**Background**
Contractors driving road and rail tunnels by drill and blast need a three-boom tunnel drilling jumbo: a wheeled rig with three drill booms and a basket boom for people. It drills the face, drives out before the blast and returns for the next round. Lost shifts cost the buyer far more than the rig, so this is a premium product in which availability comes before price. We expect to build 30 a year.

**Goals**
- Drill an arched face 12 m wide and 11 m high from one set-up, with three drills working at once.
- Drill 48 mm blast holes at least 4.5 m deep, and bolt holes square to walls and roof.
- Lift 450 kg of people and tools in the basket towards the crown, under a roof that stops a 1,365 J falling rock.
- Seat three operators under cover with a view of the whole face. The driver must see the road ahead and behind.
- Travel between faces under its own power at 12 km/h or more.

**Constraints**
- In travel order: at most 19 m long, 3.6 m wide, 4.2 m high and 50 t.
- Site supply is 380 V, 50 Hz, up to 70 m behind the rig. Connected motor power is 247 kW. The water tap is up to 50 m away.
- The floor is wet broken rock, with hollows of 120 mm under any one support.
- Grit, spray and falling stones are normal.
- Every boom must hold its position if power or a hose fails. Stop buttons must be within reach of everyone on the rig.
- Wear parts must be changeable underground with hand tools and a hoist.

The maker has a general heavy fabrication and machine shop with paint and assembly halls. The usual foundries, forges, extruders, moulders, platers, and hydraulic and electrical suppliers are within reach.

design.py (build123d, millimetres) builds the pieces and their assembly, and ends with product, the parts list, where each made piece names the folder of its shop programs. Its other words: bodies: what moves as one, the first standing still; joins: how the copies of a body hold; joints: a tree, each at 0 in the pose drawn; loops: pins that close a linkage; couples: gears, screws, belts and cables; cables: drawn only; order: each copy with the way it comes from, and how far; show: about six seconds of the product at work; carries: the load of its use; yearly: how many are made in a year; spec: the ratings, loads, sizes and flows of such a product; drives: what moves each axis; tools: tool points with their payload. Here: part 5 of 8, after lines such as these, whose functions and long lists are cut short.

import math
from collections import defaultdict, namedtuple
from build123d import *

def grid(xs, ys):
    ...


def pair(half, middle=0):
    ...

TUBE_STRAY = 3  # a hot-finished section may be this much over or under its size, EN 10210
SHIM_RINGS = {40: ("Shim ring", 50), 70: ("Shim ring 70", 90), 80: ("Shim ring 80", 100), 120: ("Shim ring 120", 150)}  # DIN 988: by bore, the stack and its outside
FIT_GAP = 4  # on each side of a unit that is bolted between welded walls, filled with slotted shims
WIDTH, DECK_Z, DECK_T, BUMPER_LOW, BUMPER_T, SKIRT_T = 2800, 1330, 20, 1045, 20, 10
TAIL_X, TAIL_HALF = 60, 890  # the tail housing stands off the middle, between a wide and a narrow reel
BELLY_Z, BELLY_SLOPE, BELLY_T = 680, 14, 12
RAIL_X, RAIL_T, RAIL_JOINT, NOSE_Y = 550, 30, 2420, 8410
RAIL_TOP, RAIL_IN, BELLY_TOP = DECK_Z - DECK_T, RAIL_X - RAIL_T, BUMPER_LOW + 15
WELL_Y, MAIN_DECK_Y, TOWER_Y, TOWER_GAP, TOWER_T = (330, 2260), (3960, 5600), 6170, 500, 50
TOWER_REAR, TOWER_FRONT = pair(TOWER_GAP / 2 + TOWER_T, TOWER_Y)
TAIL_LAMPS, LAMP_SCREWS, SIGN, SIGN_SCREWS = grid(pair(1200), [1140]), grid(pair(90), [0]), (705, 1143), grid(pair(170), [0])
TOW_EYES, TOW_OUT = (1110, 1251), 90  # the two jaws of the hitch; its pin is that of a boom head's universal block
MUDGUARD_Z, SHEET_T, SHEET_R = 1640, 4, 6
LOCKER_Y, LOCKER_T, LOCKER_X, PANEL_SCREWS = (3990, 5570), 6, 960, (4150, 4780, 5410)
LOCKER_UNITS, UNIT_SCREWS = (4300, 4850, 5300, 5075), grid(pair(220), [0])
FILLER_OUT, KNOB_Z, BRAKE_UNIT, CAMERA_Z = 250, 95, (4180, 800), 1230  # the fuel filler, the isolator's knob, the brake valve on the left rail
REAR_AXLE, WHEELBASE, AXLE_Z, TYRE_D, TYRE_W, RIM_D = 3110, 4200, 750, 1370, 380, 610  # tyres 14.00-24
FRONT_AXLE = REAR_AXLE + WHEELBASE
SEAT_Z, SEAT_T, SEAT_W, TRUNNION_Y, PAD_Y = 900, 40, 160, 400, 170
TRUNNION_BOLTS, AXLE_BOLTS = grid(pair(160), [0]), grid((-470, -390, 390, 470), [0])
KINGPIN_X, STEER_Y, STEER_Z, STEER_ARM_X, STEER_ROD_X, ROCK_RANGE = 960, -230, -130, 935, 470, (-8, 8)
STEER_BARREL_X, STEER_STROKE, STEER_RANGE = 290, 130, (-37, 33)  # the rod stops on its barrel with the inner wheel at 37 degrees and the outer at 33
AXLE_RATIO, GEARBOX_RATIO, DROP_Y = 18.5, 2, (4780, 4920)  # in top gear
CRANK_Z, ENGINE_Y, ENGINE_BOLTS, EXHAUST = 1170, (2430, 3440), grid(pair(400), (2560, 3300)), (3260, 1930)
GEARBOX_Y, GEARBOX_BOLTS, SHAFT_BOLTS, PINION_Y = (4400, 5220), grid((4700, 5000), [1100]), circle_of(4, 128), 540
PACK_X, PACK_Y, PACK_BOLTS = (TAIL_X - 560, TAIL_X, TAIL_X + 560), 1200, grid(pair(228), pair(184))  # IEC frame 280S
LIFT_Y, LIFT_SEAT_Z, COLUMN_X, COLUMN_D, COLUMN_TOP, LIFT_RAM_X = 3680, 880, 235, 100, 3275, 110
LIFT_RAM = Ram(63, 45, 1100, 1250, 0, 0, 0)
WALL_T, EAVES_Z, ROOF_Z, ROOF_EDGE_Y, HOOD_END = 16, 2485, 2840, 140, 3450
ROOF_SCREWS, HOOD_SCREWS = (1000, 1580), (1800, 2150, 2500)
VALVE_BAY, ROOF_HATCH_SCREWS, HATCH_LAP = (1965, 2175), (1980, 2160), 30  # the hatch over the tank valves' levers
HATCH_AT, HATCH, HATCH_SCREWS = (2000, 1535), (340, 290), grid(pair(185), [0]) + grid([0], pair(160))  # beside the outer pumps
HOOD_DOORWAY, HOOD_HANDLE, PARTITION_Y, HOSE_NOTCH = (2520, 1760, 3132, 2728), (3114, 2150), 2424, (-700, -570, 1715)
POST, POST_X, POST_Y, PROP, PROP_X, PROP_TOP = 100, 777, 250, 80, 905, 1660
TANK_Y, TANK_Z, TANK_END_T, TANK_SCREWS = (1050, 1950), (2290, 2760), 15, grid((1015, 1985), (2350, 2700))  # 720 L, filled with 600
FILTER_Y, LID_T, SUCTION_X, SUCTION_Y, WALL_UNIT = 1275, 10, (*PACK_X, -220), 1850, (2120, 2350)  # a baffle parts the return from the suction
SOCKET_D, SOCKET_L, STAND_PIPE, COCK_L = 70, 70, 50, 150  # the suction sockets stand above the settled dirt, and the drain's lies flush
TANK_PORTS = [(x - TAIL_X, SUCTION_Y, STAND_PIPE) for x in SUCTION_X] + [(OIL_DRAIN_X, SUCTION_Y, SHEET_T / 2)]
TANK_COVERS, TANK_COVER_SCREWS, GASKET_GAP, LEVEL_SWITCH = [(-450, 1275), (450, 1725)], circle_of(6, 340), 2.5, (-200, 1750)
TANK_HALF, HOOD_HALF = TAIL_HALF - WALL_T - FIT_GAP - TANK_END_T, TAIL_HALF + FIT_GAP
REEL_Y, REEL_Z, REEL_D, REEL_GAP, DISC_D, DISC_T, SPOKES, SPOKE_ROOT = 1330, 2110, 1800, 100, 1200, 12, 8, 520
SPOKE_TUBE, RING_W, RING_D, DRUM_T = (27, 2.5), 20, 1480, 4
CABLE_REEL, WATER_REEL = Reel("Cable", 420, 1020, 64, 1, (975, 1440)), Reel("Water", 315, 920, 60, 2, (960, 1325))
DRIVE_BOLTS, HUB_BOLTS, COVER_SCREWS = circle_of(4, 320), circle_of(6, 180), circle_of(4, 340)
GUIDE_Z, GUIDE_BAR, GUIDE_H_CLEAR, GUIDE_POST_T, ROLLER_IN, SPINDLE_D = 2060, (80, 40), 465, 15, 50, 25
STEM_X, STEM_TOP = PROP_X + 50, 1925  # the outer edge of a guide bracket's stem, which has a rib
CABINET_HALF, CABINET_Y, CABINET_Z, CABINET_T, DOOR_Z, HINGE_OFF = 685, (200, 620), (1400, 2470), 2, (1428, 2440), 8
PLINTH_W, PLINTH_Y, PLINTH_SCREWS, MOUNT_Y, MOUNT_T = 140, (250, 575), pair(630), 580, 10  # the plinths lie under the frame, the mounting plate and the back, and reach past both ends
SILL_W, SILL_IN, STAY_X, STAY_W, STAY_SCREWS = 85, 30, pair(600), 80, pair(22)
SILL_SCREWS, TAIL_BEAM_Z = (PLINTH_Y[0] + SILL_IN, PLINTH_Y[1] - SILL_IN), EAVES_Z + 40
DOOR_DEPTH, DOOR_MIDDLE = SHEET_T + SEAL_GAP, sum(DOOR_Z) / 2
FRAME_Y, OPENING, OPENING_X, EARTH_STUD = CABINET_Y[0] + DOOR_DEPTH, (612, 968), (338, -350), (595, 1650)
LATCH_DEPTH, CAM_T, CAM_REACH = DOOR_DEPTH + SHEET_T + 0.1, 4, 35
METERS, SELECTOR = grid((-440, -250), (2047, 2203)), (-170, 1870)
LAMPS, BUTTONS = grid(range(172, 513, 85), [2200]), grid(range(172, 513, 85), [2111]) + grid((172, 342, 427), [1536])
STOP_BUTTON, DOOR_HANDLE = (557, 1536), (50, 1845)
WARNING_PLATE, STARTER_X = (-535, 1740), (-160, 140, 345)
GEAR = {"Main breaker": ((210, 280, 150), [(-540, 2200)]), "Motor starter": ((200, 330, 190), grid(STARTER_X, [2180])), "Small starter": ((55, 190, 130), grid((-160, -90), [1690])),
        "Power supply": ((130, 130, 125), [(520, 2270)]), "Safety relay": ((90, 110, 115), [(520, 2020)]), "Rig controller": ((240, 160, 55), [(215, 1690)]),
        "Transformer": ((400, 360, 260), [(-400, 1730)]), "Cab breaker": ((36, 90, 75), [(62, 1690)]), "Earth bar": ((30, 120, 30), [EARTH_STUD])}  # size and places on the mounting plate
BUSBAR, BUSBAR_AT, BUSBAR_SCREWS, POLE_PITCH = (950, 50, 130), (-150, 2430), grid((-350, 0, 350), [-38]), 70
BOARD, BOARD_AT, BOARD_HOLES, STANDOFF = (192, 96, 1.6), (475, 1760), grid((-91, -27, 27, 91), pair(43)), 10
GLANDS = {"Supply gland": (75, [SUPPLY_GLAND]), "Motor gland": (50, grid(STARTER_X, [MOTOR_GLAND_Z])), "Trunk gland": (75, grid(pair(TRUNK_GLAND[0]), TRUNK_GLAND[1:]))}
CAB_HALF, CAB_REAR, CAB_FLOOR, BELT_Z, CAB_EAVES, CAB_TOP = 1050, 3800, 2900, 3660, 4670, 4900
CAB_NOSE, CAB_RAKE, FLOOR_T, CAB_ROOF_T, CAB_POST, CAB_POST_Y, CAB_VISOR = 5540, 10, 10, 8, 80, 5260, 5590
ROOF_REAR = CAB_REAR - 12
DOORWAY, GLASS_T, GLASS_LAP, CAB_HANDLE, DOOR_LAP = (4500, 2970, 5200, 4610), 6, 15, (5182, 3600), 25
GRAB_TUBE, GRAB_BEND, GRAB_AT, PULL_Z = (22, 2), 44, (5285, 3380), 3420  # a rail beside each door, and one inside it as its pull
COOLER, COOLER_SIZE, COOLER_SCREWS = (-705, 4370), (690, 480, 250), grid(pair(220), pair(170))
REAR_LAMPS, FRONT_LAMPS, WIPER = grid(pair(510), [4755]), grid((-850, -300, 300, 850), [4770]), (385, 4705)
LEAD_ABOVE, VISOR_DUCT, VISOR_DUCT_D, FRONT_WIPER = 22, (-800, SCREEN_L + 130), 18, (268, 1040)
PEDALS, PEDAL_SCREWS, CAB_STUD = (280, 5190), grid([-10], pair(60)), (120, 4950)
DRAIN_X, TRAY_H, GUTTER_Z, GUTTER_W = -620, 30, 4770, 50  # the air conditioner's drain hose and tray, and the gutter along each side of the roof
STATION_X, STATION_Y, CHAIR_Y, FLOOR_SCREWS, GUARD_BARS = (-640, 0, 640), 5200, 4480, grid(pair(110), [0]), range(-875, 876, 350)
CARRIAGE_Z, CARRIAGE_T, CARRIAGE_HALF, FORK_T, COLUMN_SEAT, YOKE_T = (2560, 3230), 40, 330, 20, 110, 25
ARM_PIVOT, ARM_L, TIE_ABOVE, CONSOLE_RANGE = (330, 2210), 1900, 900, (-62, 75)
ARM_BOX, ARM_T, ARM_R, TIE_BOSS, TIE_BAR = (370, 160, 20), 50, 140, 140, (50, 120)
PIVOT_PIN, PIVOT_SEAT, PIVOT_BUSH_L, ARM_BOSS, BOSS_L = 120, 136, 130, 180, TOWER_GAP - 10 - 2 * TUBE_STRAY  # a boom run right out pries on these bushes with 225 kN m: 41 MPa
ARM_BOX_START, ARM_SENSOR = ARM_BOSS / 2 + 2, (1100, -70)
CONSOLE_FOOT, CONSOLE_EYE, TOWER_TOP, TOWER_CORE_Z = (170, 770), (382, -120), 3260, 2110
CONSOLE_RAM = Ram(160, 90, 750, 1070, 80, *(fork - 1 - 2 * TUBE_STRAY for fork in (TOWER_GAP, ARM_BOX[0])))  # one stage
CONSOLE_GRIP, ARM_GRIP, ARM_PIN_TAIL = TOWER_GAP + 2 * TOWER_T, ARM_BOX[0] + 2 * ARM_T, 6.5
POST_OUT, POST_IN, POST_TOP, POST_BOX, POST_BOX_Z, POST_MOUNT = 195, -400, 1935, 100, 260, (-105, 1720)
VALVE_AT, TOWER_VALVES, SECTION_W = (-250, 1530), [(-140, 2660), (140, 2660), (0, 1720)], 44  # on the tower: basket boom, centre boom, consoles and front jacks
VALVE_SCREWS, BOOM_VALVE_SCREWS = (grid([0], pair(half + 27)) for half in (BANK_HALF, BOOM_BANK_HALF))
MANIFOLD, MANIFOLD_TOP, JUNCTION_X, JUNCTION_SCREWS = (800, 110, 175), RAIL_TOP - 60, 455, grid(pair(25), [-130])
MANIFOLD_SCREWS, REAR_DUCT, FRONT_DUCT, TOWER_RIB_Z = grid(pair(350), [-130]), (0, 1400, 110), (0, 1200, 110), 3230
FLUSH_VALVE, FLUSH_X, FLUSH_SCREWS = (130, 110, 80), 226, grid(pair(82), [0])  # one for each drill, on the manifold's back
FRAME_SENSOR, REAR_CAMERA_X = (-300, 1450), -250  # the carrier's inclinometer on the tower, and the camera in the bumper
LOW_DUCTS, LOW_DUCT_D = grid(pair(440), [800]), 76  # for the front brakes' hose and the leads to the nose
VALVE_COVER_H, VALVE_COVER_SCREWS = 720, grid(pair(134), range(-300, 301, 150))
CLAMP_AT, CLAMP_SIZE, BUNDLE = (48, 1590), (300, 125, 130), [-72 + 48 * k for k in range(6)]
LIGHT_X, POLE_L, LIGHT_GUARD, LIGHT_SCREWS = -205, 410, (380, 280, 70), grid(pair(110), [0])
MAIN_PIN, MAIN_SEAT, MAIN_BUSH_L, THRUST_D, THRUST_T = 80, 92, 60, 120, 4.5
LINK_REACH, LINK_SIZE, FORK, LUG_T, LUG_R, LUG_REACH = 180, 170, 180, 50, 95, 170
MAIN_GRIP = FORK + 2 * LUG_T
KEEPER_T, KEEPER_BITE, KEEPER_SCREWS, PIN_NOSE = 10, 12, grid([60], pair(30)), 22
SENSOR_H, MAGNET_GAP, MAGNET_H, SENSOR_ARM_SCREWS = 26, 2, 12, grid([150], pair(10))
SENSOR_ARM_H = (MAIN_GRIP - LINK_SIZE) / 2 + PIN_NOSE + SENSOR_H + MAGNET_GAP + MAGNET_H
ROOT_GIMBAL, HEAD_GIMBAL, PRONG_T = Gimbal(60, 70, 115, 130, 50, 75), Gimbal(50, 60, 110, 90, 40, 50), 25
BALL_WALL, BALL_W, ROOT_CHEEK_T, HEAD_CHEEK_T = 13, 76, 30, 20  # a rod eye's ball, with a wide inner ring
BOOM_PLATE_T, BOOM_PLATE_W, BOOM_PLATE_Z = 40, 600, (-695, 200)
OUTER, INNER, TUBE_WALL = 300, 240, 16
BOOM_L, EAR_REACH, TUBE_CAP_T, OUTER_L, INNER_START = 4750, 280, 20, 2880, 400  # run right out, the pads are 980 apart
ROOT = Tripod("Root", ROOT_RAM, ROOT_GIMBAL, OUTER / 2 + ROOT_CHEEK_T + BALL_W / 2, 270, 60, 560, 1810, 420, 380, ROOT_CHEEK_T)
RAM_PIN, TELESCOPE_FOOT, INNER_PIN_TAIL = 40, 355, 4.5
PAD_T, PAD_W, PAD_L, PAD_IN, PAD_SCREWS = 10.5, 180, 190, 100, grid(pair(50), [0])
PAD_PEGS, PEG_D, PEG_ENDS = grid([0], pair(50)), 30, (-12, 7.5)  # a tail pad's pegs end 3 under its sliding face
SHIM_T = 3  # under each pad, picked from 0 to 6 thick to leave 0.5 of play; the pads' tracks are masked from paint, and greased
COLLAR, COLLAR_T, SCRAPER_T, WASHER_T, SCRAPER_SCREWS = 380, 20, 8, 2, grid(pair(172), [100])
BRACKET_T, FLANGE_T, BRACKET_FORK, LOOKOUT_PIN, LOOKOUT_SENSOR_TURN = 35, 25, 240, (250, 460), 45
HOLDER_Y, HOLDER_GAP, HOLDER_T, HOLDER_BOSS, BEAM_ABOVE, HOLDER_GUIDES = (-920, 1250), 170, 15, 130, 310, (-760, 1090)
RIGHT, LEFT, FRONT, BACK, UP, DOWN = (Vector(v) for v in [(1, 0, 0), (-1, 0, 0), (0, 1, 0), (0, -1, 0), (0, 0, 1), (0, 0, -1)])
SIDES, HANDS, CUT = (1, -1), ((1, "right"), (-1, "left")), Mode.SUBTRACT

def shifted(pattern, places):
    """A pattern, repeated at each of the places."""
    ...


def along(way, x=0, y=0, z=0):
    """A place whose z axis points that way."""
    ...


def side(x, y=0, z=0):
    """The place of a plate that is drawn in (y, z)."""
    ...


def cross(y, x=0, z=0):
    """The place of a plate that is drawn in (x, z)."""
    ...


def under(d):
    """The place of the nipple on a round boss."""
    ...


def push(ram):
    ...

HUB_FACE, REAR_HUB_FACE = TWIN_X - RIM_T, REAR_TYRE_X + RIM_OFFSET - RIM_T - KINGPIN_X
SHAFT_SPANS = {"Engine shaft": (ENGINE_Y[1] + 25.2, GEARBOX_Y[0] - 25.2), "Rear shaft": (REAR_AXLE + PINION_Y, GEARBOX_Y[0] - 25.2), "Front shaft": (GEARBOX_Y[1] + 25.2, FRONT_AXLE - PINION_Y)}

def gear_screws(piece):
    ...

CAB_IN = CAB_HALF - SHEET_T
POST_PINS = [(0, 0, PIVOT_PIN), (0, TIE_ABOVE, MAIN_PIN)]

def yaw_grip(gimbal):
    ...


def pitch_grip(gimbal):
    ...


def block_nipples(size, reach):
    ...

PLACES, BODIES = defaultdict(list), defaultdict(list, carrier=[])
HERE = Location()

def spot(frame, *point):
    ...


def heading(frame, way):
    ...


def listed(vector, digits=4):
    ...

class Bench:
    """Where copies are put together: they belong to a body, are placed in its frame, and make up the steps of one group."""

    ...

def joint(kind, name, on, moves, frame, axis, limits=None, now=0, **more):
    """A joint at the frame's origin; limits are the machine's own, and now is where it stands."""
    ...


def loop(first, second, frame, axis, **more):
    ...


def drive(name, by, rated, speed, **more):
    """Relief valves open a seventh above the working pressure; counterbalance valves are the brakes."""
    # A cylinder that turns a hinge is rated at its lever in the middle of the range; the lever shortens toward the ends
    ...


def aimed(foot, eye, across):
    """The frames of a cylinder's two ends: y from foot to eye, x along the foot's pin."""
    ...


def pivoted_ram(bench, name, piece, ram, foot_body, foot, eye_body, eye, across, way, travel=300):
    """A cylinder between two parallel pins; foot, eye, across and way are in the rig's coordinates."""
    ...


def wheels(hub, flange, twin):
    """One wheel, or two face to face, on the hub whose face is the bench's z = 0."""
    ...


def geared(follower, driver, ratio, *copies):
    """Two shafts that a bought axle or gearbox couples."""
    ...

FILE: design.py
def fit_drive_line(rig):
    line, crank = rig.on("drive line", Pos(0, 0, AXLE_Z)), rig.on("crankshaft", Pos(0, 0, CRANK_Z))
    front = rig.on("carrier", Pos(0, FRONT_AXLE, AXLE_Z))
    hubs = [rig.on(f"front {hand} wheel", front.frame * along(RIGHT * s, s * HUB_FACE)) for s, hand in HANDS]
    housing, front_pinion = front.copy("Front axle"), line.copy("Front pinion", cross(FRONT_AXLE - PINION_Y))
    flanges = [hub.copy("Front hub") for hub in hubs]
    rig.step([housing, front_pinion, *flanges], DOWN)
    front.screws(20, 70, along(DOWN, 0, 0, SEAT_Z - AXLE_Z - 40), shifted(AXLE_BOLTS, grid([0], pair(PAD_Y))))
    for hub, flange in zip(hubs, flanges):
        wheels(hub, flange, twin=True)
        joint("hinge", hub.body, "carrier", hub.body, Pos(hub.frame.position), RIGHT)
    geared(line, hubs[0], AXLE_RATIO, front_pinion, flanges[0])
    geared(hubs[1], line, 1 / AXLE_RATIO, flanges[1], front_pinion)

    rear = rig.on("rear axle", Pos(0, REAR_AXLE, AXLE_Z))
    rod = rig.on("steering rod", rear.frame * Pos(0, STEER_Y, STEER_Z))
    parts = [rear.copy("Rear axle"), rod.copy("Steering rod"), line.copy("Rear pinion", along(FRONT, 0, REAR_AXLE + PINION_Y))]
    halves = rig.on("rear half shafts", rear.frame)
    shafts = halves.copy("Rear half shafts")
    parts += [shafts, *(rig.copy("Trunnion", rear.frame * Pos(0, y)) for y in pair(TRUNNION_Y))]
    joint("hinge", "rear axle rock", "carrier", rear.body, rear.frame, FRONT, ROCK_RANGE, holds_by="load")
    joint("hinge", halves.body, rear.body, halves.body, rear.frame, RIGHT)
    geared(halves, line, 1 / AXLE_RATIO, shafts, parts[2])
    joint("slide", "steering stroke", rear.body, rod.body, rod.frame, RIGHT, pair(STEER_STROKE))
    hubs = []
    for s, hand in HANDS:
        stub = rig.on(f"{hand} knuckle", rear.frame * Pos(s * KINGPIN_X, 0))
        link = rig.on(f"{hand} track rod", rod.frame * Pos(s * STEER_ROD_X, 0) * Rot(0, 0, 90 - 90 * s))
        hub = rig.on(f"rear {hand} wheel", stub.frame * along(RIGHT * s, s * REAR_HUB_FACE))
        parts += [link.copy("Track rod"), stub.copy(f"{hand.capitalize()} knuckle"), hub.copy("Rear hub")]
        hubs.append((hub, parts[-1]))
        joint("hinge", f"{hand} steering", rear.body, stub.body, stub.frame, UP, STEER_RANGE if s > 0 else None)
        joint("hinge", link.body, rod.body, link.body, link.frame, UP)
        loop(link.body, stub.body, rod.frame * Pos(s * STEER_ARM_X, 0), UP)
        joint("hinge", hub.body, stub.body, hub.body, Pos(hub.frame.position), RIGHT)
        geared(hub, halves, 1, parts[-1], shafts)
    drive("right steering", parts, 15000, 15, brake=False)
    rig.step(parts, DOWN)
    rig.on("carrier", rear.frame).screws(20, 70, along(DOWN, 0, 0, SEAT_Z - AXLE_Z - 40), shifted(TRUNNION_BOLTS, grid([0], pair(TRUNNION_Y))))
    for hub, flange in hubs:
        wheels(hub, flange, twin=False)

    face = cross(SHAFT_SPANS["Rear shaft"][1])
    lay = rig.on("layshaft", Pos(0, 0, (AXLE_Z + CRANK_Z) / 2))
    gearbox, intake, idler, output = rig.step([rig.copy("Gearbox"), crank.copy("Gearbox input", face), lay.copy("Gearbox layshaft", face), line.copy("Gearbox output", face)], DOWN, 700)
    for s in SIDES:
        rig.step([rig.copy("Wall shim", side(s * (RAIL_IN - FIT_GAP / 2), *at) * Rot(0, 0, 180)) for at in GEARBOX_BOLTS], UP, 50, [FRONT * 100, DOWN * 700])
        rig.screws(20, 70, along(RIGHT * s, s * RAIL_X), [(y, s * z) for y, z in GEARBOX_BOLTS], gearbox, RAIL_T + FIT_GAP)
    starts = {piece: along(FRONT, 0, start) for piece, (start, _) in SHAFT_SPANS.items()}
    crank.put("Engine shaft", starts["Engine shaft"], BACK, 1000, [UP * 700])
    engine = rig.step([rig.copy("Engine", crank.frame), crank.copy("Engine flange", starts["Engine shaft"])], UP, 700)
    for s in SIDES:
        rig.screws(20, 50, Pos(0, 0, DECK_Z + 30), [at for at in ENGINE_BOLTS if at[0] * s > 0], via=[RIGHT * s * 80, FRONT * 30, UP * 1200])
    for piece in ("Rear shaft", "Front shaft"):
        line.put(piece, starts[piece], DOWN)
    for span, bench, ends in zip(SHAFT_SPANS.values(), (crank, line, line), ((engine[1], intake), (parts[2], output), (output, front_pinion))):
        for (y, way, flange), s in grid(list(zip(span, (FRONT, BACK), ends)), SIDES):
            bench.screws(12, 30, along(way, 0, y + 12 * way.Y), [at for at in SHAFT_BOLTS if at[0] * s > 0], flange, 12, [RIGHT * s * 60, way * (300 if way.Y > 0 else 220), DOWN * 800])
    geared(lay, line, -1, idler, output)
    geared(crank, lay, -GEARBOX_RATIO, intake, idler)
    # Its brakes are the axles' wet discs and the gearbox's parking brake.
    torque = 800 * GEARBOX_RATIO * AXLE_RATIO
    drive("front right wheel", engine, torque, 350, peak=torque)
    for shaft in (line, lay, crank):
        joint("hinge", shaft.body, "carrier", shaft.body, shaft.frame * Pos(0, DROP_Y[0]), FRONT)


def fit_lockers(rig):
    for s, units in zip(SIDES, (("Compressor", "Air receiver", "Water pump", "Shank lubricator"), ("Fuel tank", "Battery", "Battery", "Battery isolator"))):
        for piece, y in zip(units, LOCKER_UNITS):
            unit = rig.put(piece, Pos(s * LOCKER_X, y, BELLY_Z + LOCKER_T), RIGHT * s, 850)
            rig.screws(12, 30, along(DOWN, s * LOCKER_X, y, BELLY_Z), UNIT_SCREWS, unit, LOCKER_T)
        rig.put("Locker panel", Pos(0, sum(LOCKER_Y) / 2) * Rot(0, 0, 90 - 90 * s) * cross(0), RIGHT * s)
        rig.screws(10, 25, Pos(s * (WIDTH / 2 - SKIRT_T - 40), 0, DECK_Z + SHEET_T), grid([0], PANEL_SCREWS))
    for x, z in TAIL_LAMPS:
        rig.screws(8, 30, along(FRONT, x, BUMPER_T, z), LAMP_SCREWS, rig.insert("Tail lamp", cross(0, x, z)), BUMPER_T, [FRONT * 600, UP * 600])
    jaw = Pos(0, -TOW_OUT, TOW_EYES[1] + RAIL_T / 2)
    ring_behind(rig, HEAD_GIMBAL.pin, yaw_grip(HEAD_GIMBAL), jaw, rig.insert("Head yaw pin", jaw))
    rig.insert("Sign plate", cross(-1, *SIGN))
    rig.screws(8, 16, cross(-2, *SIGN), SIGN_SCREWS)


def tail_side(s):
    """A frame in the tail's middle whose x points to the side s."""
    return Pos(TAIL_X, POST_Y) * Rot(0, 0, 90 - 90 * s)


def weld_tail(frame, deck):
    uprights = []
    for s, reel in zip(SIDES, (WATER_REEL, CABLE_REEL)):
        half = frame.on("carrier", tail_side(s))
        post = half.put("Tail post", Pos(POST_X, 0, DECK_Z), weld=deck)
        prop = half.put("Guide prop", Pos(PROP_X, 0, DECK_Z), weld=deck)
        cap = half.put("Prop cap", Pos(0, 0, PROP_TOP - WALL_T / 2), RIGHT, weld=[prop, post])
        bracket = half.put(f"{reel.name} bracket", cross(0), RIGHT, weld=[cap, post])
        half.put("Bracket rib", side(STEM_X + SKIRT_T / 2), RIGHT, weld=[cap, bracket])
        (inner, outer), bar, floor = reel.guide, f"{reel.name} guide bar", GUIDE_Z + GUIDE_BAR[1]
        low = half.put(bar, side(inner, 0, GUIDE_Z + GUIDE_BAR[1] / 2), weld=bracket)
        ends = [half.put("Guide post", Pos(x, 0, floor), weld=low) for x in (inner + GUIDE_POST_T / 2, outer - GUIDE_POST_T / 2)]
        for x, which in ((inner + ROLLER_IN, "inner"), (outer - ROLLER_IN, "outer")):
            ends.append(half.put("Roller spindle", Pos(x, 0, floor), weld=low))
            roller = half.on(f"{reel.name.lower()} {which} roller", half.frame * Pos(x, 0, floor))
            roller.put("Guide roller", HERE, UP, 500)
            joint("hinge", roller.body, "carrier", roller.body, roller.frame, UP)
        half.put(bar, side(inner, 0, floor + GUIDE_H_CLEAR + GUIDE_BAR[1] / 2), weld=ends)
        uprights += [post, frame.put("Tail wall", side(TAIL_X + s * (TAIL_HALF - WALL_T / 2)), weld=deck)]
    frame.put("Tail beam", side(TAIL_X, POST_Y, TAIL_BEAM_Z), weld=uprights)
    for y, turn in zip(PLINTH_Y, (0, 180)):
        frame.put("Plinth", side(TAIL_X, y, (DECK_Z + CABINET_Z[0]) / 2) * Rot(0, turn, 0), weld=deck)


def panel_devices(bench, piece, face, places, t):
    """Devices through a panel, t thick, whose outside is the plane face, and their nuts."""
    bench.step([bench.copy(piece, face * Pos(*at)) for at in places], heading(face, UP), 60)
    bench.step([bench.copy("Panel nut", face * along(DOWN, *at, -t)) for at in places], heading(face, DOWN), 55)


PANEL_LATCH, CAB_LATCH = ("Latch housing", "Latch handle", "Latch cam"), ("Cab latch housing", "Outside handle", "Inside handle")


def door_latch(door, face, latch=PANEL_LATCH):
    """A latch in a door whose outside is the plane face; its cam points along -x, behind the frame. Gives its open setting."""
    fixed, handle = door.on(door.body, door.frame * face), door.on(f"{door.body} latch", door.frame * face)
    parts = fixed.step([fixed.copy(latch[0]), handle.copy(latch[1])], UP, 60)
    fixed.insert("Panel nut", along(DOWN, 0, 0, -SHEET_T), 55)
    handle.put(latch[2], Pos(0, 0, -LATCH_DEPTH), DOWN, 30)
    back = along(DOWN, 0, 0, -LATCH_DEPTH - CAM_T)
    handle.insert("Cam washer", back, 30)
    handle.screws(5, 10, back * Pos(0, 0, 1.2), [(0, 0)], parts[1], 1.7)
    joint("hinge", handle.body, door.body, handle.body, handle.frame, UP, (0, 90), holds_by=parts)
    return {handle.body: 90}


def hang_door(bench, door, hinge, wall, after):
    """A door and its hinge, welded on; hinge is the hinge's place, with the door toward its -x and the wall toward its y."""
    bench.mount(door.body, door, heading(hinge, RIGHT), 22, [heading(hinge, BACK) * 300])
    parts = bench.step([bench.copy("Hinge pin", hinge, weld=wall), door.copy("Hinge leaf", hinge, weld=BODIES[door.body][0])], heading(hinge, BACK))
    joint("hinge", door.body, bench.body, door.body, bench.frame * hinge, UP, (0, 100), holds_by=parts, after=after)


def side_door(bench, door, s, wall, face, doorway, seal, handle, hinge_z, latch):
    """Seal, latch and hinge of a door on the side s, whose outside lies at x = face. It is hinged at its rear edge."""
    near, sill, far, lintel = doorway
    door.insert(seal, along(LEFT * s, s * (face - SHEET_T), (near + far) / 2, (sill + lintel) / 2), glue=BODIES[door.body][0])
    after = door_latch(door, along(RIGHT * s, s * face, *handle) * Rot(0, 0, 180), latch)
    hang_door(bench, door, Pos(s * (face + HINGE_OFF), near - DOOR_LAP - 7, hinge_z) * Rot(0, 90 + 90 * s, 0) * Rot(0, 0, -90), wall, after)


def fit_cabinet(rig):
    box = Bench("carrier", Pos(TAIL_X, 0))
    shell = box.put("Cabinet shell", side(0))
    ends = [box.put("Cabinet end", side(CABINET_HALF - CABINET_T / 2), RIGHT, weld=shell)]
    plates = [box.put("Mounting plate", cross(MOUNT_Y + MOUNT_T / 2), LEFT, 1400, weld=[shell, *ends]), box.put("Cabinet frame", cross(FRAME_Y + SHEET_T / 2), LEFT, 1400, weld=[shell, *ends])]
    ends.append(box.put("Cabinet end", side(CABINET_T / 2 - CABINET_HALF), LEFT, weld=[shell, *plates]))
    for s, end in zip(SIDES, ends):
        box.put("Cabinet sill", Pos(0, 0, CABINET_Z[0] + CABINET_T + MOUNT_T / 2) * Rot(0, 90 - 90 * s, 0), UP, 150, [LEFT * s * 150, BACK * 500], weld=[shell, end, *plates])
    box.step([box.copy("Cabinet stay", side(x), weld=shell) for x in STAY_X], UP)
    for piece, (d, places) in GLANDS.items():
        box.step([box.copy(piece, along(FRONT, x, CABINET_Y[1], z)) for x, z in places], FRONT, 20)
        box.step([box.copy(f"Gland nut {d}", cross(CABINET_Y[1] - CABINET_T, *at)) for at in places], BACK, 100, [UP * 100, BACK * 400])
    rig.mount("cabinet", box, BACK, 700)
    box = rig.on("carrier", box.frame)
    box.screws(10, 25, Pos(0, 0, CABINET_Z[0] + CABINET_T + MOUNT_T), grid(PLINTH_SCREWS, SILL_SCREWS), via=[UP * 100, BACK * 700])
    box.screws(8, 16, cross(POST_Y - POST / 2 - LOCKER_T, 0, TAIL_BEAM_Z), [(x + step, 0) for x, step in grid(STAY_X, STAY_SCREWS)])
    bar = cross(MOUNT_Y, *BUSBAR_AT)  # it goes in upright by the left door, and is swung up into place
    box.put("Busbar", bar, RIGHT, 150, [DOWN * 46, BACK * 450])
    box.steps[-1]["turn"] = {"at": listed(spot(box.frame * bar, 12 - BUSBAR[0] / 2, BUSBAR[1] / 2 - 12, 0)), "axis": listed(FRONT), "angle": 90}
    box.screws(8, 16, bar * Pos(0, 0, 6), BUSBAR_SCREWS)
    for piece, (_, places) in GEAR.items():
        box.step([box.copy(piece, cross(MOUNT_Y, *at)) for at in places], BACK, 450)
        box.screws(8, 16, cross(MOUNT_Y - 6), shifted(gear_screws(piece), places))
    board = cross(MOUNT_Y, *BOARD_AT)
    box.step([box.copy("Board spacer", board * Pos(*at)) for at in BOARD_HOLES], BACK)
    box.insert("Driver board", board * Pos(0, 0, STANDOFF))
    box.screws(3, 6, board * Pos(0, 0, STANDOFF + BOARD[2]), BOARD_HOLES)
    devices = [(("Green lamp", LAMPS[:2]), ("Fault lamp", LAMPS[2:]), ("Push button", BUTTONS), ("Stop button", [STOP_BUTTON])),
               (("Panel meter", METERS), ("Selector switch", [SELECTOR]))]
    for (s, hand), end, fitted, opening in zip(HANDS, ends, devices, OPENING_X):
        hinge = Pos(s * (CABINET_HALF - 1), CABINET_Y[0] - HINGE_OFF, DOOR_MIDDLE) * Rot(0, 90 - 90 * s, 0)
        door = Bench(f"{hand} cabinet door", box.frame)
        leaf, inside = door.put(f"{hand.capitalize()} door", cross(CABINET_Y[0] + SHEET_T / 2)), CABINET_Y[0] + SHEET_T
        door.insert("Earth stud", along(FRONT, s * EARTH_STUD[0], inside, EARTH_STUD[1]), weld=leaf)
        if s > 0:
            after = door_latch(door, cross(CABINET_Y[0], *DOOR_HANDLE))
        else:  # the right door shuts over the left one's tongue
            door.put("Door tongue", cross(inside + SHEET_T / 2), FRONT, weld=leaf)
            door.insert("Warning plate", cross(CABINET_Y[0], *WARNING_PLATE), glue=leaf)
            after = {**after, "right cabinet door": 90}
        door.insert("Cabinet seal", along(FRONT, opening, inside, DOOR_MIDDLE), glue=leaf)
        for piece, places in fitted:
            panel_devices(door, piece, cross(CABINET_Y[0]), places, SHEET_T)
        hang_door(box, door, hinge, end, after)


def fit_reel(rig, s, reel):
    wall = rig.on("carrier", along(RIGHT * s, TAIL_X + s * TAIL_HALF, REEL_Y, REEL_Z))
    spool = Bench(f"{reel.name.lower()} reel", wall.frame * Pos(0, 0, REEL_GAP))
    drum = spool.put(f"{reel.name} drum", Pos(0, 0, DISC_T / 2))
    for piece, z, out in (("Inner disc", 0, DOWN), ("Outer disc", reel.width, UP)):
        disc = spool.put(piece, Pos(0, 0, z), out, weld=drum)
        spokes = spool.step([spool.copy("Spoke", Rot(0, 0, k * 360 / SPOKES) * side(SPOKE_ROOT, 0, z), weld=disc) for k in range(SPOKES)], out)
        first = spool.put("Reel rim", Pos(0, 0, z) * Rot(0, 0, -180 / SPOKES), out, weld=spokes[:SPOKES // 2])
        spool.put("Reel rim", Pos(0, 0, z) * Rot(0, 0, 180 - 180 / SPOKES), out, weld=[first, *spokes[SPOKES // 2:]])
        spool.put("Reel ring", Pos(0, 0, z + out.Z * (SPOKE_TUBE[0] + RING_W) / 2), out, weld=spokes)
    spool.steps.append({"put": [spool.copy(f"{reel.name} coil", Pos(0, 0, reel.width / 2))], "in_place": "wound"})
    hung = rig.on(spool.body, spool.frame)
    rig.mount(spool.body, spool, UP, 1800)
    motor = wall.step([wall.copy("Reel motor"), spool.copy("Reel hub", Pos(0, 0, -REEL_GAP))], DOWN, 290, [LEFT * 1600])
    wall.screws(16, 40, along(DOWN, 0, 0, -WALL_T - 24), DRIVE_BOLTS, via=[DOWN * 250, LEFT * 1600])
    wall.insert("Slip ring" if reel is CABLE_REEL else "Water swivel", along(DOWN, 0, 0, -230), 50, [LEFT * 1600])
    wall.screws(10, 25, along(DOWN, 0, 0, -240), grid([0], pair(100)), motor[0], 10, [LEFT * 1600])
    hung.screws(16, 40, Pos(0, 0, DISC_T / 2), HUB_BOLTS, motor[1], DISC_T)
    hung.put("Hub cover", Pos(0, 0, reel.width + (DISC_T + SHEET_T) / 2))
    hung.screws(8, 16, Pos(0, 0, reel.width + DISC_T / 2 + SHEET_T), COVER_SCREWS)
    joint("hinge", spool.body, "carrier", spool.body, wall.frame, UP)
    drive(spool.body, motor, 1500, 60, peak=1500)


def fit_tail(rig):
    for x in PACK_X:
        rig.put("Power pack", Pos(x, PACK_Y, DECK_Z), UP, 1600)
        rig.screws(20, 50, Pos(x, PACK_Y, DECK_Z + 30), PACK_BOLTS)
    tail = rig.on("carrier", Pos(TAIL_X, 0))
    for s, piece in zip(SIDES, ("Oil cooler", "Valve bank")):
        wall_unit(tail, piece, along(LEFT * s, s * (TAIL_HALF - WALL_T), *WALL_UNIT), [UP * 800])
    tank = Bench("carrier", tail.frame)
    trough = tank.put("Tank trough", side(0))
    tank.step([tank.copy("Tank socket", Pos(x, y, TANK_Z[0] + high), weld=trough) for x, y, high in TANK_PORTS], DOWN, 80)
    baffle = tank.put("Tank baffle", cross(sum(TANK_Y) / 2), UP, 500, weld=trough)
    lid = tank.put("Tank lid", Pos(0, 0, TANK_Z[1] + LID_T / 2), weld=[trough, baffle])
    for s in SIDES:
        tank.put("Tank end", side(s * (TANK_HALF + TANK_END_T / 2)), RIGHT * s, weld=[trough, lid])
    tank.put("Return filter", Pos(0, FILTER_Y, TANK_Z[1] + LID_T), UP, 400)
    tank.screws(8, 20, Pos(0, FILTER_Y, TANK_Z[1] + LID_T + 10), grid(pair(85), [0]))
    for at in TANK_COVERS:
        seat = Pos(*at, TANK_Z[1] + LID_T + GASKET_GAP)
        tank.put("Cover gasket", seat * Pos(0, 0, -GASKET_GAP / 2))
        tank.put("Tank cover", seat * Pos(0, 0, LID_T / 2))
        tank.screws(8, 25, seat * Pos(0, 0, LID_T), TANK_COVER_SCREWS)
    tank.put("Level sensor", Pos(*LEVEL_SWITCH, TANK_Z[1] + LID_T), UP, 420)
    tank.step([tank.copy("Tank valve" if high == STAND_PIPE else "Drain valve", along(DOWN, x, y, TANK_Z[0] + high - SOCKET_L)) for x, y, high in TANK_PORTS], DOWN, 40)
    tail.mount("oil tank", tank, UP, 900)
    for s in SIDES:
        tail.step([tail.copy("Wall shim", side(s * (TAIL_HALF - WALL_T - FIT_GAP / 2), *at) * Rot(0, 0, 180)) for at in TANK_SCREWS], UP, 600)
        tail.screws(12, 35, along(LEFT * s, s * TANK_HALF), [(y, -s * z) for y, z in TANK_SCREWS], via=[UP * 600])
        hatch = along(RIGHT * s, s * (TAIL_HALF + SHEET_T / 2), *HATCH_AT)
        tail.insert("Pump hatch", hatch, 40)
        tail.screws(8, 16, hatch * Pos(0, 0, SHEET_T / 2), HATCH_SCREWS)
    for s, reel in zip(SIDES, (WATER_REEL, CABLE_REEL)):
        fit_reel(rig, s, reel)
    fit_cabinet(rig)
    hood = Bench("carrier", tail.frame)
    shell = hood.put("Engine hood", cross(HOOD_END))
    hood.put("Hood front", cross(HOOD_END - 10), FRONT, weld=shell)
    hood.put("Hood partition", cross(PARTITION_Y, -TAIL_X), BACK, weld=shell)
    for s, hand in HANDS:
        door, face = Bench(f"{hand} hood door", tail.frame), HOOD_HALF + SHEET_T + DOOR_DEPTH
        door.put("Hood door", side(s * (face - SHEET_T / 2)))
        side_door(hood, door, s, shell, face, HOOD_DOORWAY, "Cabinet seal", HOOD_HANDLE, sum(HOOD_DOORWAY[1::2]) / 2, PANEL_LATCH)
    tail.put("Tail roof", side(0))
    tail.screws(8, 16, Pos(0, 0, ROOF_Z), grid(pair(TAIL_HALF - WALL_T / 2), ROOF_SCREWS))
    tail.put("Roof hatch", Pos(0, 0, ROOF_Z + SHEET_T / 2))
    tail.screws(8, 20, Pos(0, 0, ROOF_Z + SHEET_T), grid(pair(TAIL_HALF - WALL_T / 2), ROOF_HATCH_SCREWS))
    tail.mount("engine hood", hood, UP, 1600)
    tail.insert("Tail pipe", side(TAIL_HALF - 70, *EXHAUST), 100, clamp="Engine-1")
    for s in SIDES:
        tail.step([tail.copy("Wall shim", side(s * (HOOD_HALF - FIT_GAP / 2), WELL_Y[1] - 25, z) * Rot(0, 0, -90)) for z in HOOD_SCREWS], BACK, 60, [RIGHT * s * 30, UP * 1200])
        tail.screws(8, 20, along(RIGHT * s, s * (HOOD_HALF + SHEET_T), WELL_Y[1] - 25), [(0, s * z) for z in HOOD_SCREWS])

def fit_cab(rig):
    cab = Bench("cab")
    floor = cab.put("Cab floor", Pos(0, 0, CAB_FLOOR + FLOOR_T / 2))
    cab.insert("Earth stud", along(DOWN, *CAB_STUD, CAB_FLOOR), weld=floor)
    forks = [cab.put("Cab fork", side(x), DOWN, 400, weld=floor) for x in pair(CARRIAGE_HALF + FORK_T / 2)]
    plates = [cab.put(piece, Pos(0, LIFT_Y, z + CARRIAGE_T / 2), BACK, weld=forks) for piece, z in zip(("Lower carriage", "Upper carriage"), CARRIAGE_Z)]
    posts = {(s, y): cab.put("Cab post", Pos(s * (CAB_IN - CAB_POST / 2), y, CAB_FLOOR + FLOOR_T), weld=floor) for s, y in grid(SIDES, (CAB_REAR + SHEET_T + CAB_POST / 2, CAB_POST_Y))}
    rear_posts = [post for (_, y), post in posts.items() if y != CAB_POST_Y]
    rear, screen = cross(CAB_REAR + SHEET_T / 2), Pos(0, CAB_NOSE - SHEET_T / 2, BELT_Z) * Rot(CAB_RAKE, 0, 0) * cross(0)
    cab.put("Cab apron", rear, UP, 500, weld=[floor, *rear_posts])
    back = cab.put("Cab rear frame", rear, BACK, weld=rear_posts)
    nose = cab.put("Cab apron", cross(CAB_NOSE - SHEET_T / 2), FRONT, weld=floor)
    walls = []
    for s in SIDES:
        skin, own = side(s * (CAB_HALF - SHEET_T / 2)), [post for (at, _), post in posts.items() if at == s]
        flank = cab.put("Cab flank", skin, RIGHT * s, weld=[nose, *own])
        cab.put("Grab rail", Pos(s * CAB_HALF, *GRAB_AT) * Rot(0, 0, -90 * s) * Rot(0, 90, 0), RIGHT * s, weld=flank)
        walls.append(cab.put("Cab side frame", skin, RIGHT * s, weld=own))
    front = cab.put("Cab front frame", screen, FRONT, weld=walls)
    roof = cab.put("Cab roof", side(0), weld=list(posts.values()))
    for s, wall in zip(SIDES, walls):
        edge = cab.put("Roof cheek", side(s * (CAB_HALF + CAB_ROOF_T / 2)), RIGHT * s, weld=[roof, wall])
        cab.put("Roof gutter", Pos(s * (CAB_HALF + CAB_ROOF_T), (CAB_REAR + CAB_VISOR) / 2, GUTTER_Z) * Rot(0, 0, 90 - 90 * s) * cross(0), RIGHT * s, weld=edge)
    cab.step([cab.copy("Guard bar", Pos(x, (CAB_NOSE + CAB_VISOR) / 2, BELT_Z - 100), weld=[nose, roof]) for x in GUARD_BARS], DOWN)
    for (plate, z), x in grid(list(zip(plates, CARRIAGE_Z)), pair(COLUMN_X)):
        cab.insert("Column bush", Pos(x, LIFT_Y, z + CARRIAGE_T), 60, press=plate)

    for x in STATION_X:  # through the right doorway
        for piece, y, aisle in (("Drilling station" if x else "Driving station", STATION_Y, 5040), ("Seat", CHAIR_Y, 4810)):
            unit = cab.put(piece, Pos(x, y, CAB_FLOOR + FLOOR_T), UP, 70, [FRONT * (aisle - y), RIGHT * 2200])
            cab.screws(12, 30, along(DOWN, x, y, CAB_FLOOR), FLOOR_SCREWS, unit, FLOOR_T)
    pedals = cab.put("Pedals", Pos(*PEDALS, CAB_FLOOR + FLOOR_T), UP, 70, [BACK * 280, RIGHT * 2200])
    cab.screws(12, 30, along(DOWN, *PEDALS, CAB_FLOOR), PEDAL_SCREWS, pedals, FLOOR_T)
    cab.screws(8, 16, along(FRONT, COOLER[0], CAB_REAR + SHEET_T, COOLER[1]), COOLER_SCREWS, cab.insert("Air conditioner", cross(CAB_REAR, *COOLER)), SHEET_T)
    outward = (SHEET_T + GLASS_T) / 2
    for piece in ("Rear pane", "Quarter pane"):
        cab.insert(piece, rear * Pos(0, 0, outward), glue=back)
    cab.put("Windscreen", screen * Pos(0, 0, -outward), RIGHT, 2200, glue=front)
    cab.insert("Grommet", screen * Pos(*VISOR_DUCT, SHEET_T / 2), 15, [BACK * 400, DOWN * 400, RIGHT * 2400], snap=front)
    pivot = screen * Pos(*FRONT_WIPER, SHEET_T / 2)
    unit = cab.insert("Front wiper", pivot * Pos(0, 0, -SHEET_T) * Rot(0, 180, 0), 8, [heading(screen, BACK) * 80, RIGHT * 1400])
    cab.screws(10, 25, pivot, [(0, 0)], unit, SHEET_T, [BACK * 400, DOWN * 300, RIGHT * 2200])
    for piece, y, way, places in (("Work lamp", ROOF_REAR, BACK, REAR_LAMPS), ("Wiper", ROOF_REAR, BACK, [WIPER]), ("Work lamp", CAB_VISOR, FRONT, FRONT_LAMPS)):
        for x, z in places:
            unit = cab.insert(piece, along(way, x, y + way.Y * CAB_ROOF_T, z))
            cab.screws(10, 25, along(-way, x, y, z), [(0, 0)], unit, CAB_ROOF_T, [FRONT * 900, DOWN * 300, RIGHT * 2200] * (way == BACK))
    for (s, hand), wall in zip(HANDS, walls):
        glass, door = side(s * (CAB_HALF + GLASS_T / 2)), Bench(f"{hand} cab door")
        cab.put("Side pane", glass, RIGHT * s, glue=wall)
        face, (near, _, far, _) = CAB_HALF + DOOR_DEPTH, DOORWAY
        leaf = door.put("Cab door", side(s * (face - SHEET_T / 2)))
        door.put("Grab rail", Pos(s * (face - SHEET_T), (near + far) / 2, PULL_Z) * Rot(0, 0, 90 * s), LEFT * s, weld=leaf)
        door.put("Door pane", Pos(s * DOOR_DEPTH, 0) * glass, RIGHT * s, glue=leaf)
        side_door(cab, door, s, wall, face, DOORWAY, "Cab seal", CAB_HANDLE, 4100, CAB_LATCH)

    rig.step([rig.copy("Lift column", Pos(x, LIFT_Y, LIFT_SEAT_Z)) for x in pair(COLUMN_X)], UP, 500)
    rig.screws(20, 70, along(DOWN, 0, LIFT_Y, LIFT_SEAT_Z - SEAT_T), grid(pair(COLUMN_X), [0]))
    rams = []
    for x in pair(LIFT_RAM_X):
        rams.append(rig.step([rig.copy("Lift barrel", cross(LIFT_Y, x, LIFT_SEAT_Z)), cab.copy("Lift rod", cross(LIFT_Y, x, CARRIAGE_Z[1]))], UP, 500))
        rig.screws(16, 60, along(DOWN, x, LIFT_Y, LIFT_SEAT_Z - SEAT_T), [(0, 0)], rams[-1][0], SEAT_T)
    rig.mount("cab", cab, UP, 800)
    for x, (_, rod) in zip(pair(LIFT_RAM_X), rams):
        rig.on("cab", HERE).screws(16, 60, Pos(x, LIFT_Y, CARRIAGE_Z[1] + CARRIAGE_T), [(0, 0)], rod, CARRIAGE_T)
    rig.put("Lift yoke", Pos(0, LIFT_Y, COLUMN_TOP + YOKE_T / 2))
    rig.screws(20, 50, Pos(0, LIFT_Y, COLUMN_TOP + YOKE_T), grid(pair(COLUMN_X), [0]))
    joint("slide", "cab lift", "carrier", "cab", Pos(0, LIFT_Y, CAB_FLOOR), UP, (0, LIFT_RAM.stroke), LIFT_RAM.stroke)
    drive("cab lift", rams[0], 2 * push(LIFT_RAM), 80)


def weld_tower(frame, rails):
    rear = frame.put("Tower rear", cross(TOWER_REAR + TOWER_T / 2), UP, 700, weld=rails)
    core = frame.put("Tower core", Pos(0, TOWER_Y, TOWER_CORE_Z), FRONT, weld=rear)
    rib = frame.put("Tower rib", Pos(-OUTER / 2, TOWER_FRONT - TOWER_T, TOWER_RIB_Z), weld=core)  # backs the basket boom's plate
    frame.put("Tower front", cross(TOWER_FRONT - TOWER_T / 2), UP, 2600, weld=[core, rib, *rails])


def fit_manifold(rig):
    for way, y in ((BACK, TOWER_REAR), (FRONT, TOWER_FRONT)):
        rig.step([rig.copy("Duct grommet", along(way, x, y, z), snap="Tower rear-1" if way == BACK else "Tower front-1") for x, z in LOW_DUCTS], way, 70, [DOWN * 300])
    wall_unit(rig, "Brake valve", side(-RAIL_IN, *BRAKE_UNIT) * Rot(0, 0, 90), [DOWN * 400])
    rig.insert("Camera", along(FRONT, 0, NOSE_Y + RAIL_T, CAMERA_Z), 30)
    rig.insert("Camera", cross(0, REAR_CAMERA_X, CAMERA_Z), 30)
    for piece, x, screws in (("Manifold", 0, MANIFOLD_SCREWS), *[("Junction box", x, JUNCTION_SCREWS) for x in pair(JUNCTION_X)]):
        rig.put(piece, cross(TOWER_REAR, x, MANIFOLD_TOP), DOWN, 700)
        rig.screws(10, 25, cross(TOWER_REAR - 10, x, MANIFOLD_TOP), screws)
    for s in (-1, 0, 1):
        seat = cross(TOWER_REAR - MANIFOLD[2], s * FLUSH_X, MANIFOLD_TOP - MANIFOLD[1] / 2)
        rig.put("Flushing valve", seat, DOWN, 700)
        rig.screws(10, 25, seat * Pos(0, 0, 10), FLUSH_SCREWS, "Manifold-1", 10)
    rig.insert("Inclinometer", cross(TOWER_REAR, *FRAME_SENSOR) * Rot(0, 0, -90), 20)


def console_pin(bench, frame, d=MAIN_PIN, via=()):
    """A pin that goes in from behind, on the axis through the frame's origin."""
    kept(bench.on(bench.body, Pos(frame.position)), "Pivot pin" if d == PIVOT_PIN else "Console pin", CONSOLE_GRIP, cross(0) * Rot(0, 0, 90), via, d)


def fork_shims(bench, frame, fork, way, d=MAIN_PIN):
    """Shim rings on both sides of a boss at the frame's origin, picked to leave 1 of end play in its fork. They slide in from that way of the frame."""
    at = bench.on(bench.body, frame)
    at.step([at.copy(SHIM_RINGS[d][0], along(FRONT * s, 0, s * (fork / 2 - TUBE_STRAY))) for s in SIDES], way, 500)


def wall_unit(bench, piece, at, via=(), screws=VALVE_SCREWS):
    bench.insert(piece, at, 100, via)
    bench.screws(10, 25, at * Pos(0, 0, 10), screws, via=[heading(at, UP) * 300, *via] if via else ())


def valve_bank(bench, x, z, drills=True, via=()):
    piece, screws = ("Boom valve bank", BOOM_VALVE_SCREWS) if drills else ("Valve bank", VALVE_SCREWS)
    wall_unit(bench, piece, cross(TOWER_REAR, x, z), via, screws)


def boom_mount(bench, x, z):
    return bench.on(bench.body, Pos(x, TOWER_FRONT + BOOM_PLATE_T + LUG_REACH, z))


def fit_console(rig, s, hand, angle):
    """One side's arm, tie, post and cylinder. Gives the benches of the arm and of the post."""
    half = Pos(0, TOWER_Y) * Rot(0, 0, 90 - 90 * s)
    pivot = half * Pos(ARM_PIVOT[0], 0, ARM_PIVOT[1])
    arm, tie = (Bench(f"{hand} console {link}", pivot * Pos(0, 0, z) * Rot(0, -angle, 0)) for link, z in (("arm", 0), ("tie", TIE_ABOVE)))
    box = arm.put("Arm box", side(ARM_BOX_START, 0, ARM_R - ARM_BOX[1] / 2))
    webs = [arm.put("Arm side", cross(k * (ARM_BOX[0] + ARM_T) / 2), FRONT * k, weld=box) for k in SIDES]
    ends = [cross(0) * Rot(0, 0, -90), cross(0, ARM_L) * Rot(0, 0, 90)]
    for link, beam, piece, d, bush in ((arm, webs, "Arm boss", ARM_BOSS, "Pivot bush"), (tie, tie.put("Tie bar", cross(0)), "Tie boss", TIE_BOSS, "Main bush")):
        bosses = [link.insert(piece, at, TOWER_GAP, weld=beam) for at in ends]
        for at, host in zip(ends, bosses):
            bushed(link, host, BOSS_L, at, bush)
            link.insert("Grease nipple", at * under(d), 20)
    arm.insert("Inclinometer", along(BACK * s, ARM_SENSOR[0], -s * ARM_GRIP / 2, ARM_SENSOR[1]) * Rot(0, 0, 180), 20)

    foot, eye = half * Pos(CONSOLE_FOOT[0], 0, CONSOLE_FOOT[1]), arm.frame * Pos(CONSOLE_EYE[0], 0, CONSOLE_EYE[1])
    cylinder = pivoted_ram(rig, f"{hand} console", "Console", CONSOLE_RAM, "carrier", foot.position, arm.body, eye.position, FRONT, (eye.position - foot.position).normalized(), 1200)
    fork_shims(rig, foot, TOWER_GAP, DOWN)
    console_pin(rig, foot, via=[BACK * 100, DOWN * 400])
    for link, d in ((arm, PIVOT_PIN), (tie, MAIN_PIN)):
        rig.mount(link.body, link, (RIGHT * s + UP * 0.4 * (link is arm)).normalized(), 500)
        fork_shims(rig, link.frame, TOWER_GAP, RIGHT, d)
        console_pin(rig, link.frame, d)
    fork = rig.on(arm.body, eye * Rot(0, 0, -90))
    fork_shims(fork, eye, ARM_BOX[0], DOWN)
    tube_pin(fork, "Arm pin", ARM_GRIP, 0, d=MAIN_PIN)

    end = spot(arm.frame, ARM_L, 0, 0)
    post = Bench(f"{hand} post", Pos(end) * Rot(0, 0, 90 - 90 * s))
    box = post.put("Post box", Pos(POST_OUT - 10 - POST_BOX / 2, 0, POST_BOX_Z))
    plates = [post.put(piece, cross(k * s * (TOWER_GAP + TOWER_T) / 2), FRONT * k * s, weld=box) for piece, k in (("Post front", 1), ("Post rear", -1))]
    cap = post.put("Post cap", Pos(0, 0, POST_TOP - 20 - WALL_T / 2), weld=plates)
    pole = post.put("Light pole", Pos(LIGHT_X, 0, POST_TOP - 20), weld=cap)
    upright = post.on(post.body, Pos(end.X, 0, end.Z))
    lamp = Pos(s * LIGHT_X, TOWER_Y, POST_TOP + POLE_L + FLOOR_T)
    base = upright.put("Light base", lamp * Pos(0, 0, -FLOOR_T / 2), weld=pole)
    upright.put("Light guard", lamp * cross(0), weld=base)
    upright.put("Hose clamp", Pos(s * CLAMP_AT[0], TOWER_REAR, CLAMP_AT[1]) * Rot(0, 90 - 90 * s, 0), BACK, weld=plates[1])
    upright.screws(10, 25, lamp * along(DOWN, 0, 0, -FLOOR_T), LIGHT_SCREWS, upright.put("Floodlight", lamp, FRONT), FLOOR_T)
    x, z = s * VALVE_AT[0], VALVE_AT[1]
    valve_bank(upright, x, z)
    upright.put("Valve cover", Pos(x, TOWER_REAR, z), BACK)
    upright.screws(8, 16, cross(TOWER_REAR - 3, x, z), VALVE_COVER_SCREWS)
    hung = rig.on(post.body, upright.frame)
    hung.mount(post.body, post, RIGHT * s, 500)
    for _, z, d in POST_PINS:
        fork_shims(hung, post.frame * Pos(0, 0, z), TOWER_GAP, LEFT, d)
        console_pin(hung, post.frame * Pos(0, 0, z), d)

    joint("hinge", f"{hand} console", "carrier", arm.body, pivot, BACK, CONSOLE_RANGE, angle)
    joint("hinge", f"{hand} post pivot", arm.body, post.body, post.frame, BACK)
    joint("hinge", f"{hand} tie pivot", "carrier", tie.body, tie.frame, BACK)
    loop(tie.body, post.body, tie.frame * Pos(ARM_L, 0), BACK)
    drive(f"{hand} console", cylinder, push(CONSOLE_RAM) * 0.39, 3)
    return rig.on(arm.body, arm.frame), hung


def kept(bench, piece, grip, at, via=(), d=MAIN_PIN):
    """A pin centred on at, and its keeper plate toward at's x."""
    face = at * Pos(0, 0, grip / 2)
    keeper = face * Pos((d - MAIN_PIN) / 2, 0)
    bench.insert(piece, face, grip + 10)
    bench.put("Keeper plate", keeper * Pos(0, 0, KEEPER_T / 2), heading(at, RIGHT), KEEPER_BITE + 4, via)
    bench.screws(12, 30, keeper * Pos(0, 0, KEEPER_T), KEEPER_SCREWS, via=via)


def sensed_pin(bench, piece, grip, at, link, way):
    """A kept pin with its angle sensor, and the magnet's arm, whose foot stands on the link that way from the pin."""
    kept(bench, piece, grip, at)
    bench.insert("Angle sensor", at * Pos(0, 0, grip / 2 + PIN_NOSE), 20)
    face = bench.frame * at * Pos(0, 0, (grip - MAIN_GRIP + LINK_SIZE) / 2)
    foot = bench.on(link.body, Location(Plane(face.position, heading(link.frame, way), heading(face, UP))))
    arm = Bench(link.body, foot.frame)
    name = arm.put("Sensor arm", cross(0))
    arm.screws(8, 12, Pos(0, 0, SENSOR_ARM_H + SHEET_T), [(0, 0)], arm.put("Sensor magnet", Pos(0, 0, SENSOR_ARM_H), DOWN, 30), SHEET_T)
    foot.mount(name.lower().replace("-", " "), arm, UP, 60)
    foot.screws(8, 16, Pos(0, 0, SHEET_T), SENSOR_ARM_SCREWS, via=[UP * 150])


def bushed(bench, host, length, at, bush="Main bush"):
    """Two bushes pressed into a bore of that length, centred on at."""
    for turn in (0, 180):
        bench.insert(bush, at * Rot(turn, 0, 0) * Pos(0, 0, length / 2), press=host)


def bushed_block(bench, piece, size, reach, bush):
    core = bench.put(piece)
    for at, nipple in zip((HERE, side(0, reach)), block_nipples(size, reach)):
        bushed(bench, core, size, at, bush)
        bench.insert("Grease nipple", nipple, 20)


def holder_boss(bench, webs):
    at = side(0) * Rot(0, 0, 45)  # the nipple points down and ahead, clear of the look-out cylinder
    bushed(bench, bench.insert("Holder boss", at * Pos(0, 0, BRACKET_FORK / 2 - 5), weld=webs), BRACKET_FORK - 10, at)
    bench.insert("Grease nipple", at * under(HOLDER_BOSS), 80)


def lugs(bench, plate, tripod):
    """The lugs of a boom or head plate; at the root, a web ties each pair together."""
    gimbal = tripod.gimbal
    pairs = [("Swing", 0, 0, 0, FORK + LUG_T)] + [(tripod.name, x, tripod.ahead, -tripod.drop, yaw_grip(gimbal) - gimbal.lug_t) for x in pair(tripod.stance)]
    for kind, x, y, z, apart in pairs:
        web = [bench.put(f"{kind} web", side(x, 0, z), FRONT, weld=plate)] if tripod is ROOT else []
        for high in pair(apart / 2, z):
            bench.put(f"{kind} lug", Pos(x, y, high) * Rot(0, 0, -90), FRONT, weld=[plate, *web])


def cross_link(body, frame):
    link = Bench(body, frame)
    bushed_block(link, "Cross link", LINK_SIZE, LINK_REACH, "Main bush")
    return link


def tube_end(bench, tube, cap, tripod=None):
    """The cap, ears and cylinder cheeks at one end of a boom; the bench's frame is on that end's level pin."""
    plate = bench.put(cap, cross(EAR_REACH + TUBE_CAP_T / 2), BACK, weld=tube)
    for s in SIDES:
        bench.put("Boom ear", side(s * (FORK + LUG_T) / 2), BACK, weld=plate)
        if tripod:
            bench.put(f"{tripod.name} cheek", side(s * (tripod.half - (BALL_W + tripod.cheek_t) / 2), tripod.reach), RIGHT * s, weld=tube)


def cylinder_pair(name, tripod, plate, tube):
    """Two cylinders from universal blocks on the plate to ball eyes on the tube. Gives their copies."""
    pairs, gimbal = [], tripod.gimbal
    for s, hand in HANDS:
        label = f"{name} {tripod.name.lower()} {hand}"
        centre = plate.frame * Pos(s * tripod.stance, tripod.ahead, -tripod.drop)
        ball = Pos(s * tripod.half, tripod.reach, -tripod.below)
        seen = spot(centre.inverse() * tube.frame * ball)
        yoke = Bench(f"{label} block", centre * Rot(0, 0, math.degrees(math.atan2(-seen.X, seen.Y))))
        bushed_block(yoke, f"{tripod.name} block", gimbal.size, gimbal.reach, f"{tripod.name} bush")
        foot, eye = spot(yoke.frame, 0, gimbal.reach, 0), spot(tube.frame * ball)
        base, tip = aimed(foot, eye, heading(yoke.frame, RIGHT))
        barrel = yoke.on(f"{label} barrel", base)
        cylinder = [barrel.copy(f"{tripod.name} barrel"), yoke.on(f"{label} rod", tip).copy(f"{tripod.name} rod"), tube.copy(f"{tripod.name} ball", ball)]
        pairs.append(barrel.step(cylinder, FRONT, 200))
        barrel.pin(f"{tripod.name} pitch pin", gimbal.pin, pitch_grip(gimbal), along(RIGHT * s))
        onward = heading(plate.frame.inverse() * yoke.frame, FRONT) * 250
        plate.mount(f"{label} cylinder", yoke, RIGHT * s, *((70, [onward]) if tripod is ROOT else (160,)))
        plate.on(plate.body, centre).pin(f"{tripod.name} yaw pin", gimbal.pin, yaw_grip(gimbal), HERE if tripod is ROOT else along(DOWN))
        joint("hinge", f"{label} yaw", plate.body, yoke.body, centre, UP)
        joint("hinge", f"{label} pitch", yoke.body, barrel.body, base, RIGHT)
        joint("slide", f"{label} stroke", barrel.body, f"{label} rod", base, FRONT, (0, tripod.ram.stroke), (eye - foot).length - tripod.ram.closed)
        loop(f"{label} rod", tube.body, tip, RIGHT, type="ball")
    tube_pin(plate.on(tube.body, tube.frame), f"{tripod.name} shaft", 2 * tripod.half + BALL_W, tripod.reach, -tripod.below, tripod.ram.pin)
    return pairs


def tube_pin(bench, piece, size, y, z=0, d=RAM_PIN):
    """A cylinder's pin across a tube, with shim rings under its circlip."""
    head = side(size / 2, y, z)
    pin = bench.insert(piece, head, size + 20)
    bench.insert(SHIM_RINGS[d][0], along(LEFT, -size / 2, y, z), 20)
    ring_behind(bench, d, size + TUBE_STRAY, head, pin)


def tail_pads(bench, tube, y):
    """Four pads and their shims, on pegs in the inner tube's tail y."""
    for turn in range(0, 360, 90):
        seat = Rot(0, turn, 0) * Pos(0, y + PAD_IN, INNER / 2 + SHIM_T)
        pegs = bench.step([bench.copy("Pad peg", seat * Pos(*at), press=tube) for at in PAD_PEGS], heading(seat, UP), 30)
        bench.insert("Pad shim", seat * Pos(0, 0, -SHIM_T), 30)
        bench.put("Tail pad", seat * cross(0, 0, PAD_T / 2), heading(seat, UP), 30, press=pegs)


def mouth_pads(bench, y):
    """Four pads and their shims, slid in at the mouth y and screwed from outside."""
    for turn in range(0, 360, 90):
        wall, travel = Rot(0, turn, 0) * Pos(0, y - PAD_IN, OUTER / 2), PAD_IN + PAD_L / 2 + COLLAR_T + 5
        bench.put("Mouth pad", wall * cross(0, 0, -TUBE_WALL - SHIM_T - PAD_T / 2), FRONT, travel)
        bench.put("Pad shim", wall * Pos(0, 0, -TUBE_WALL - SHIM_T), FRONT, travel)
        bench.screws(8, 25, wall, PAD_SCREWS)
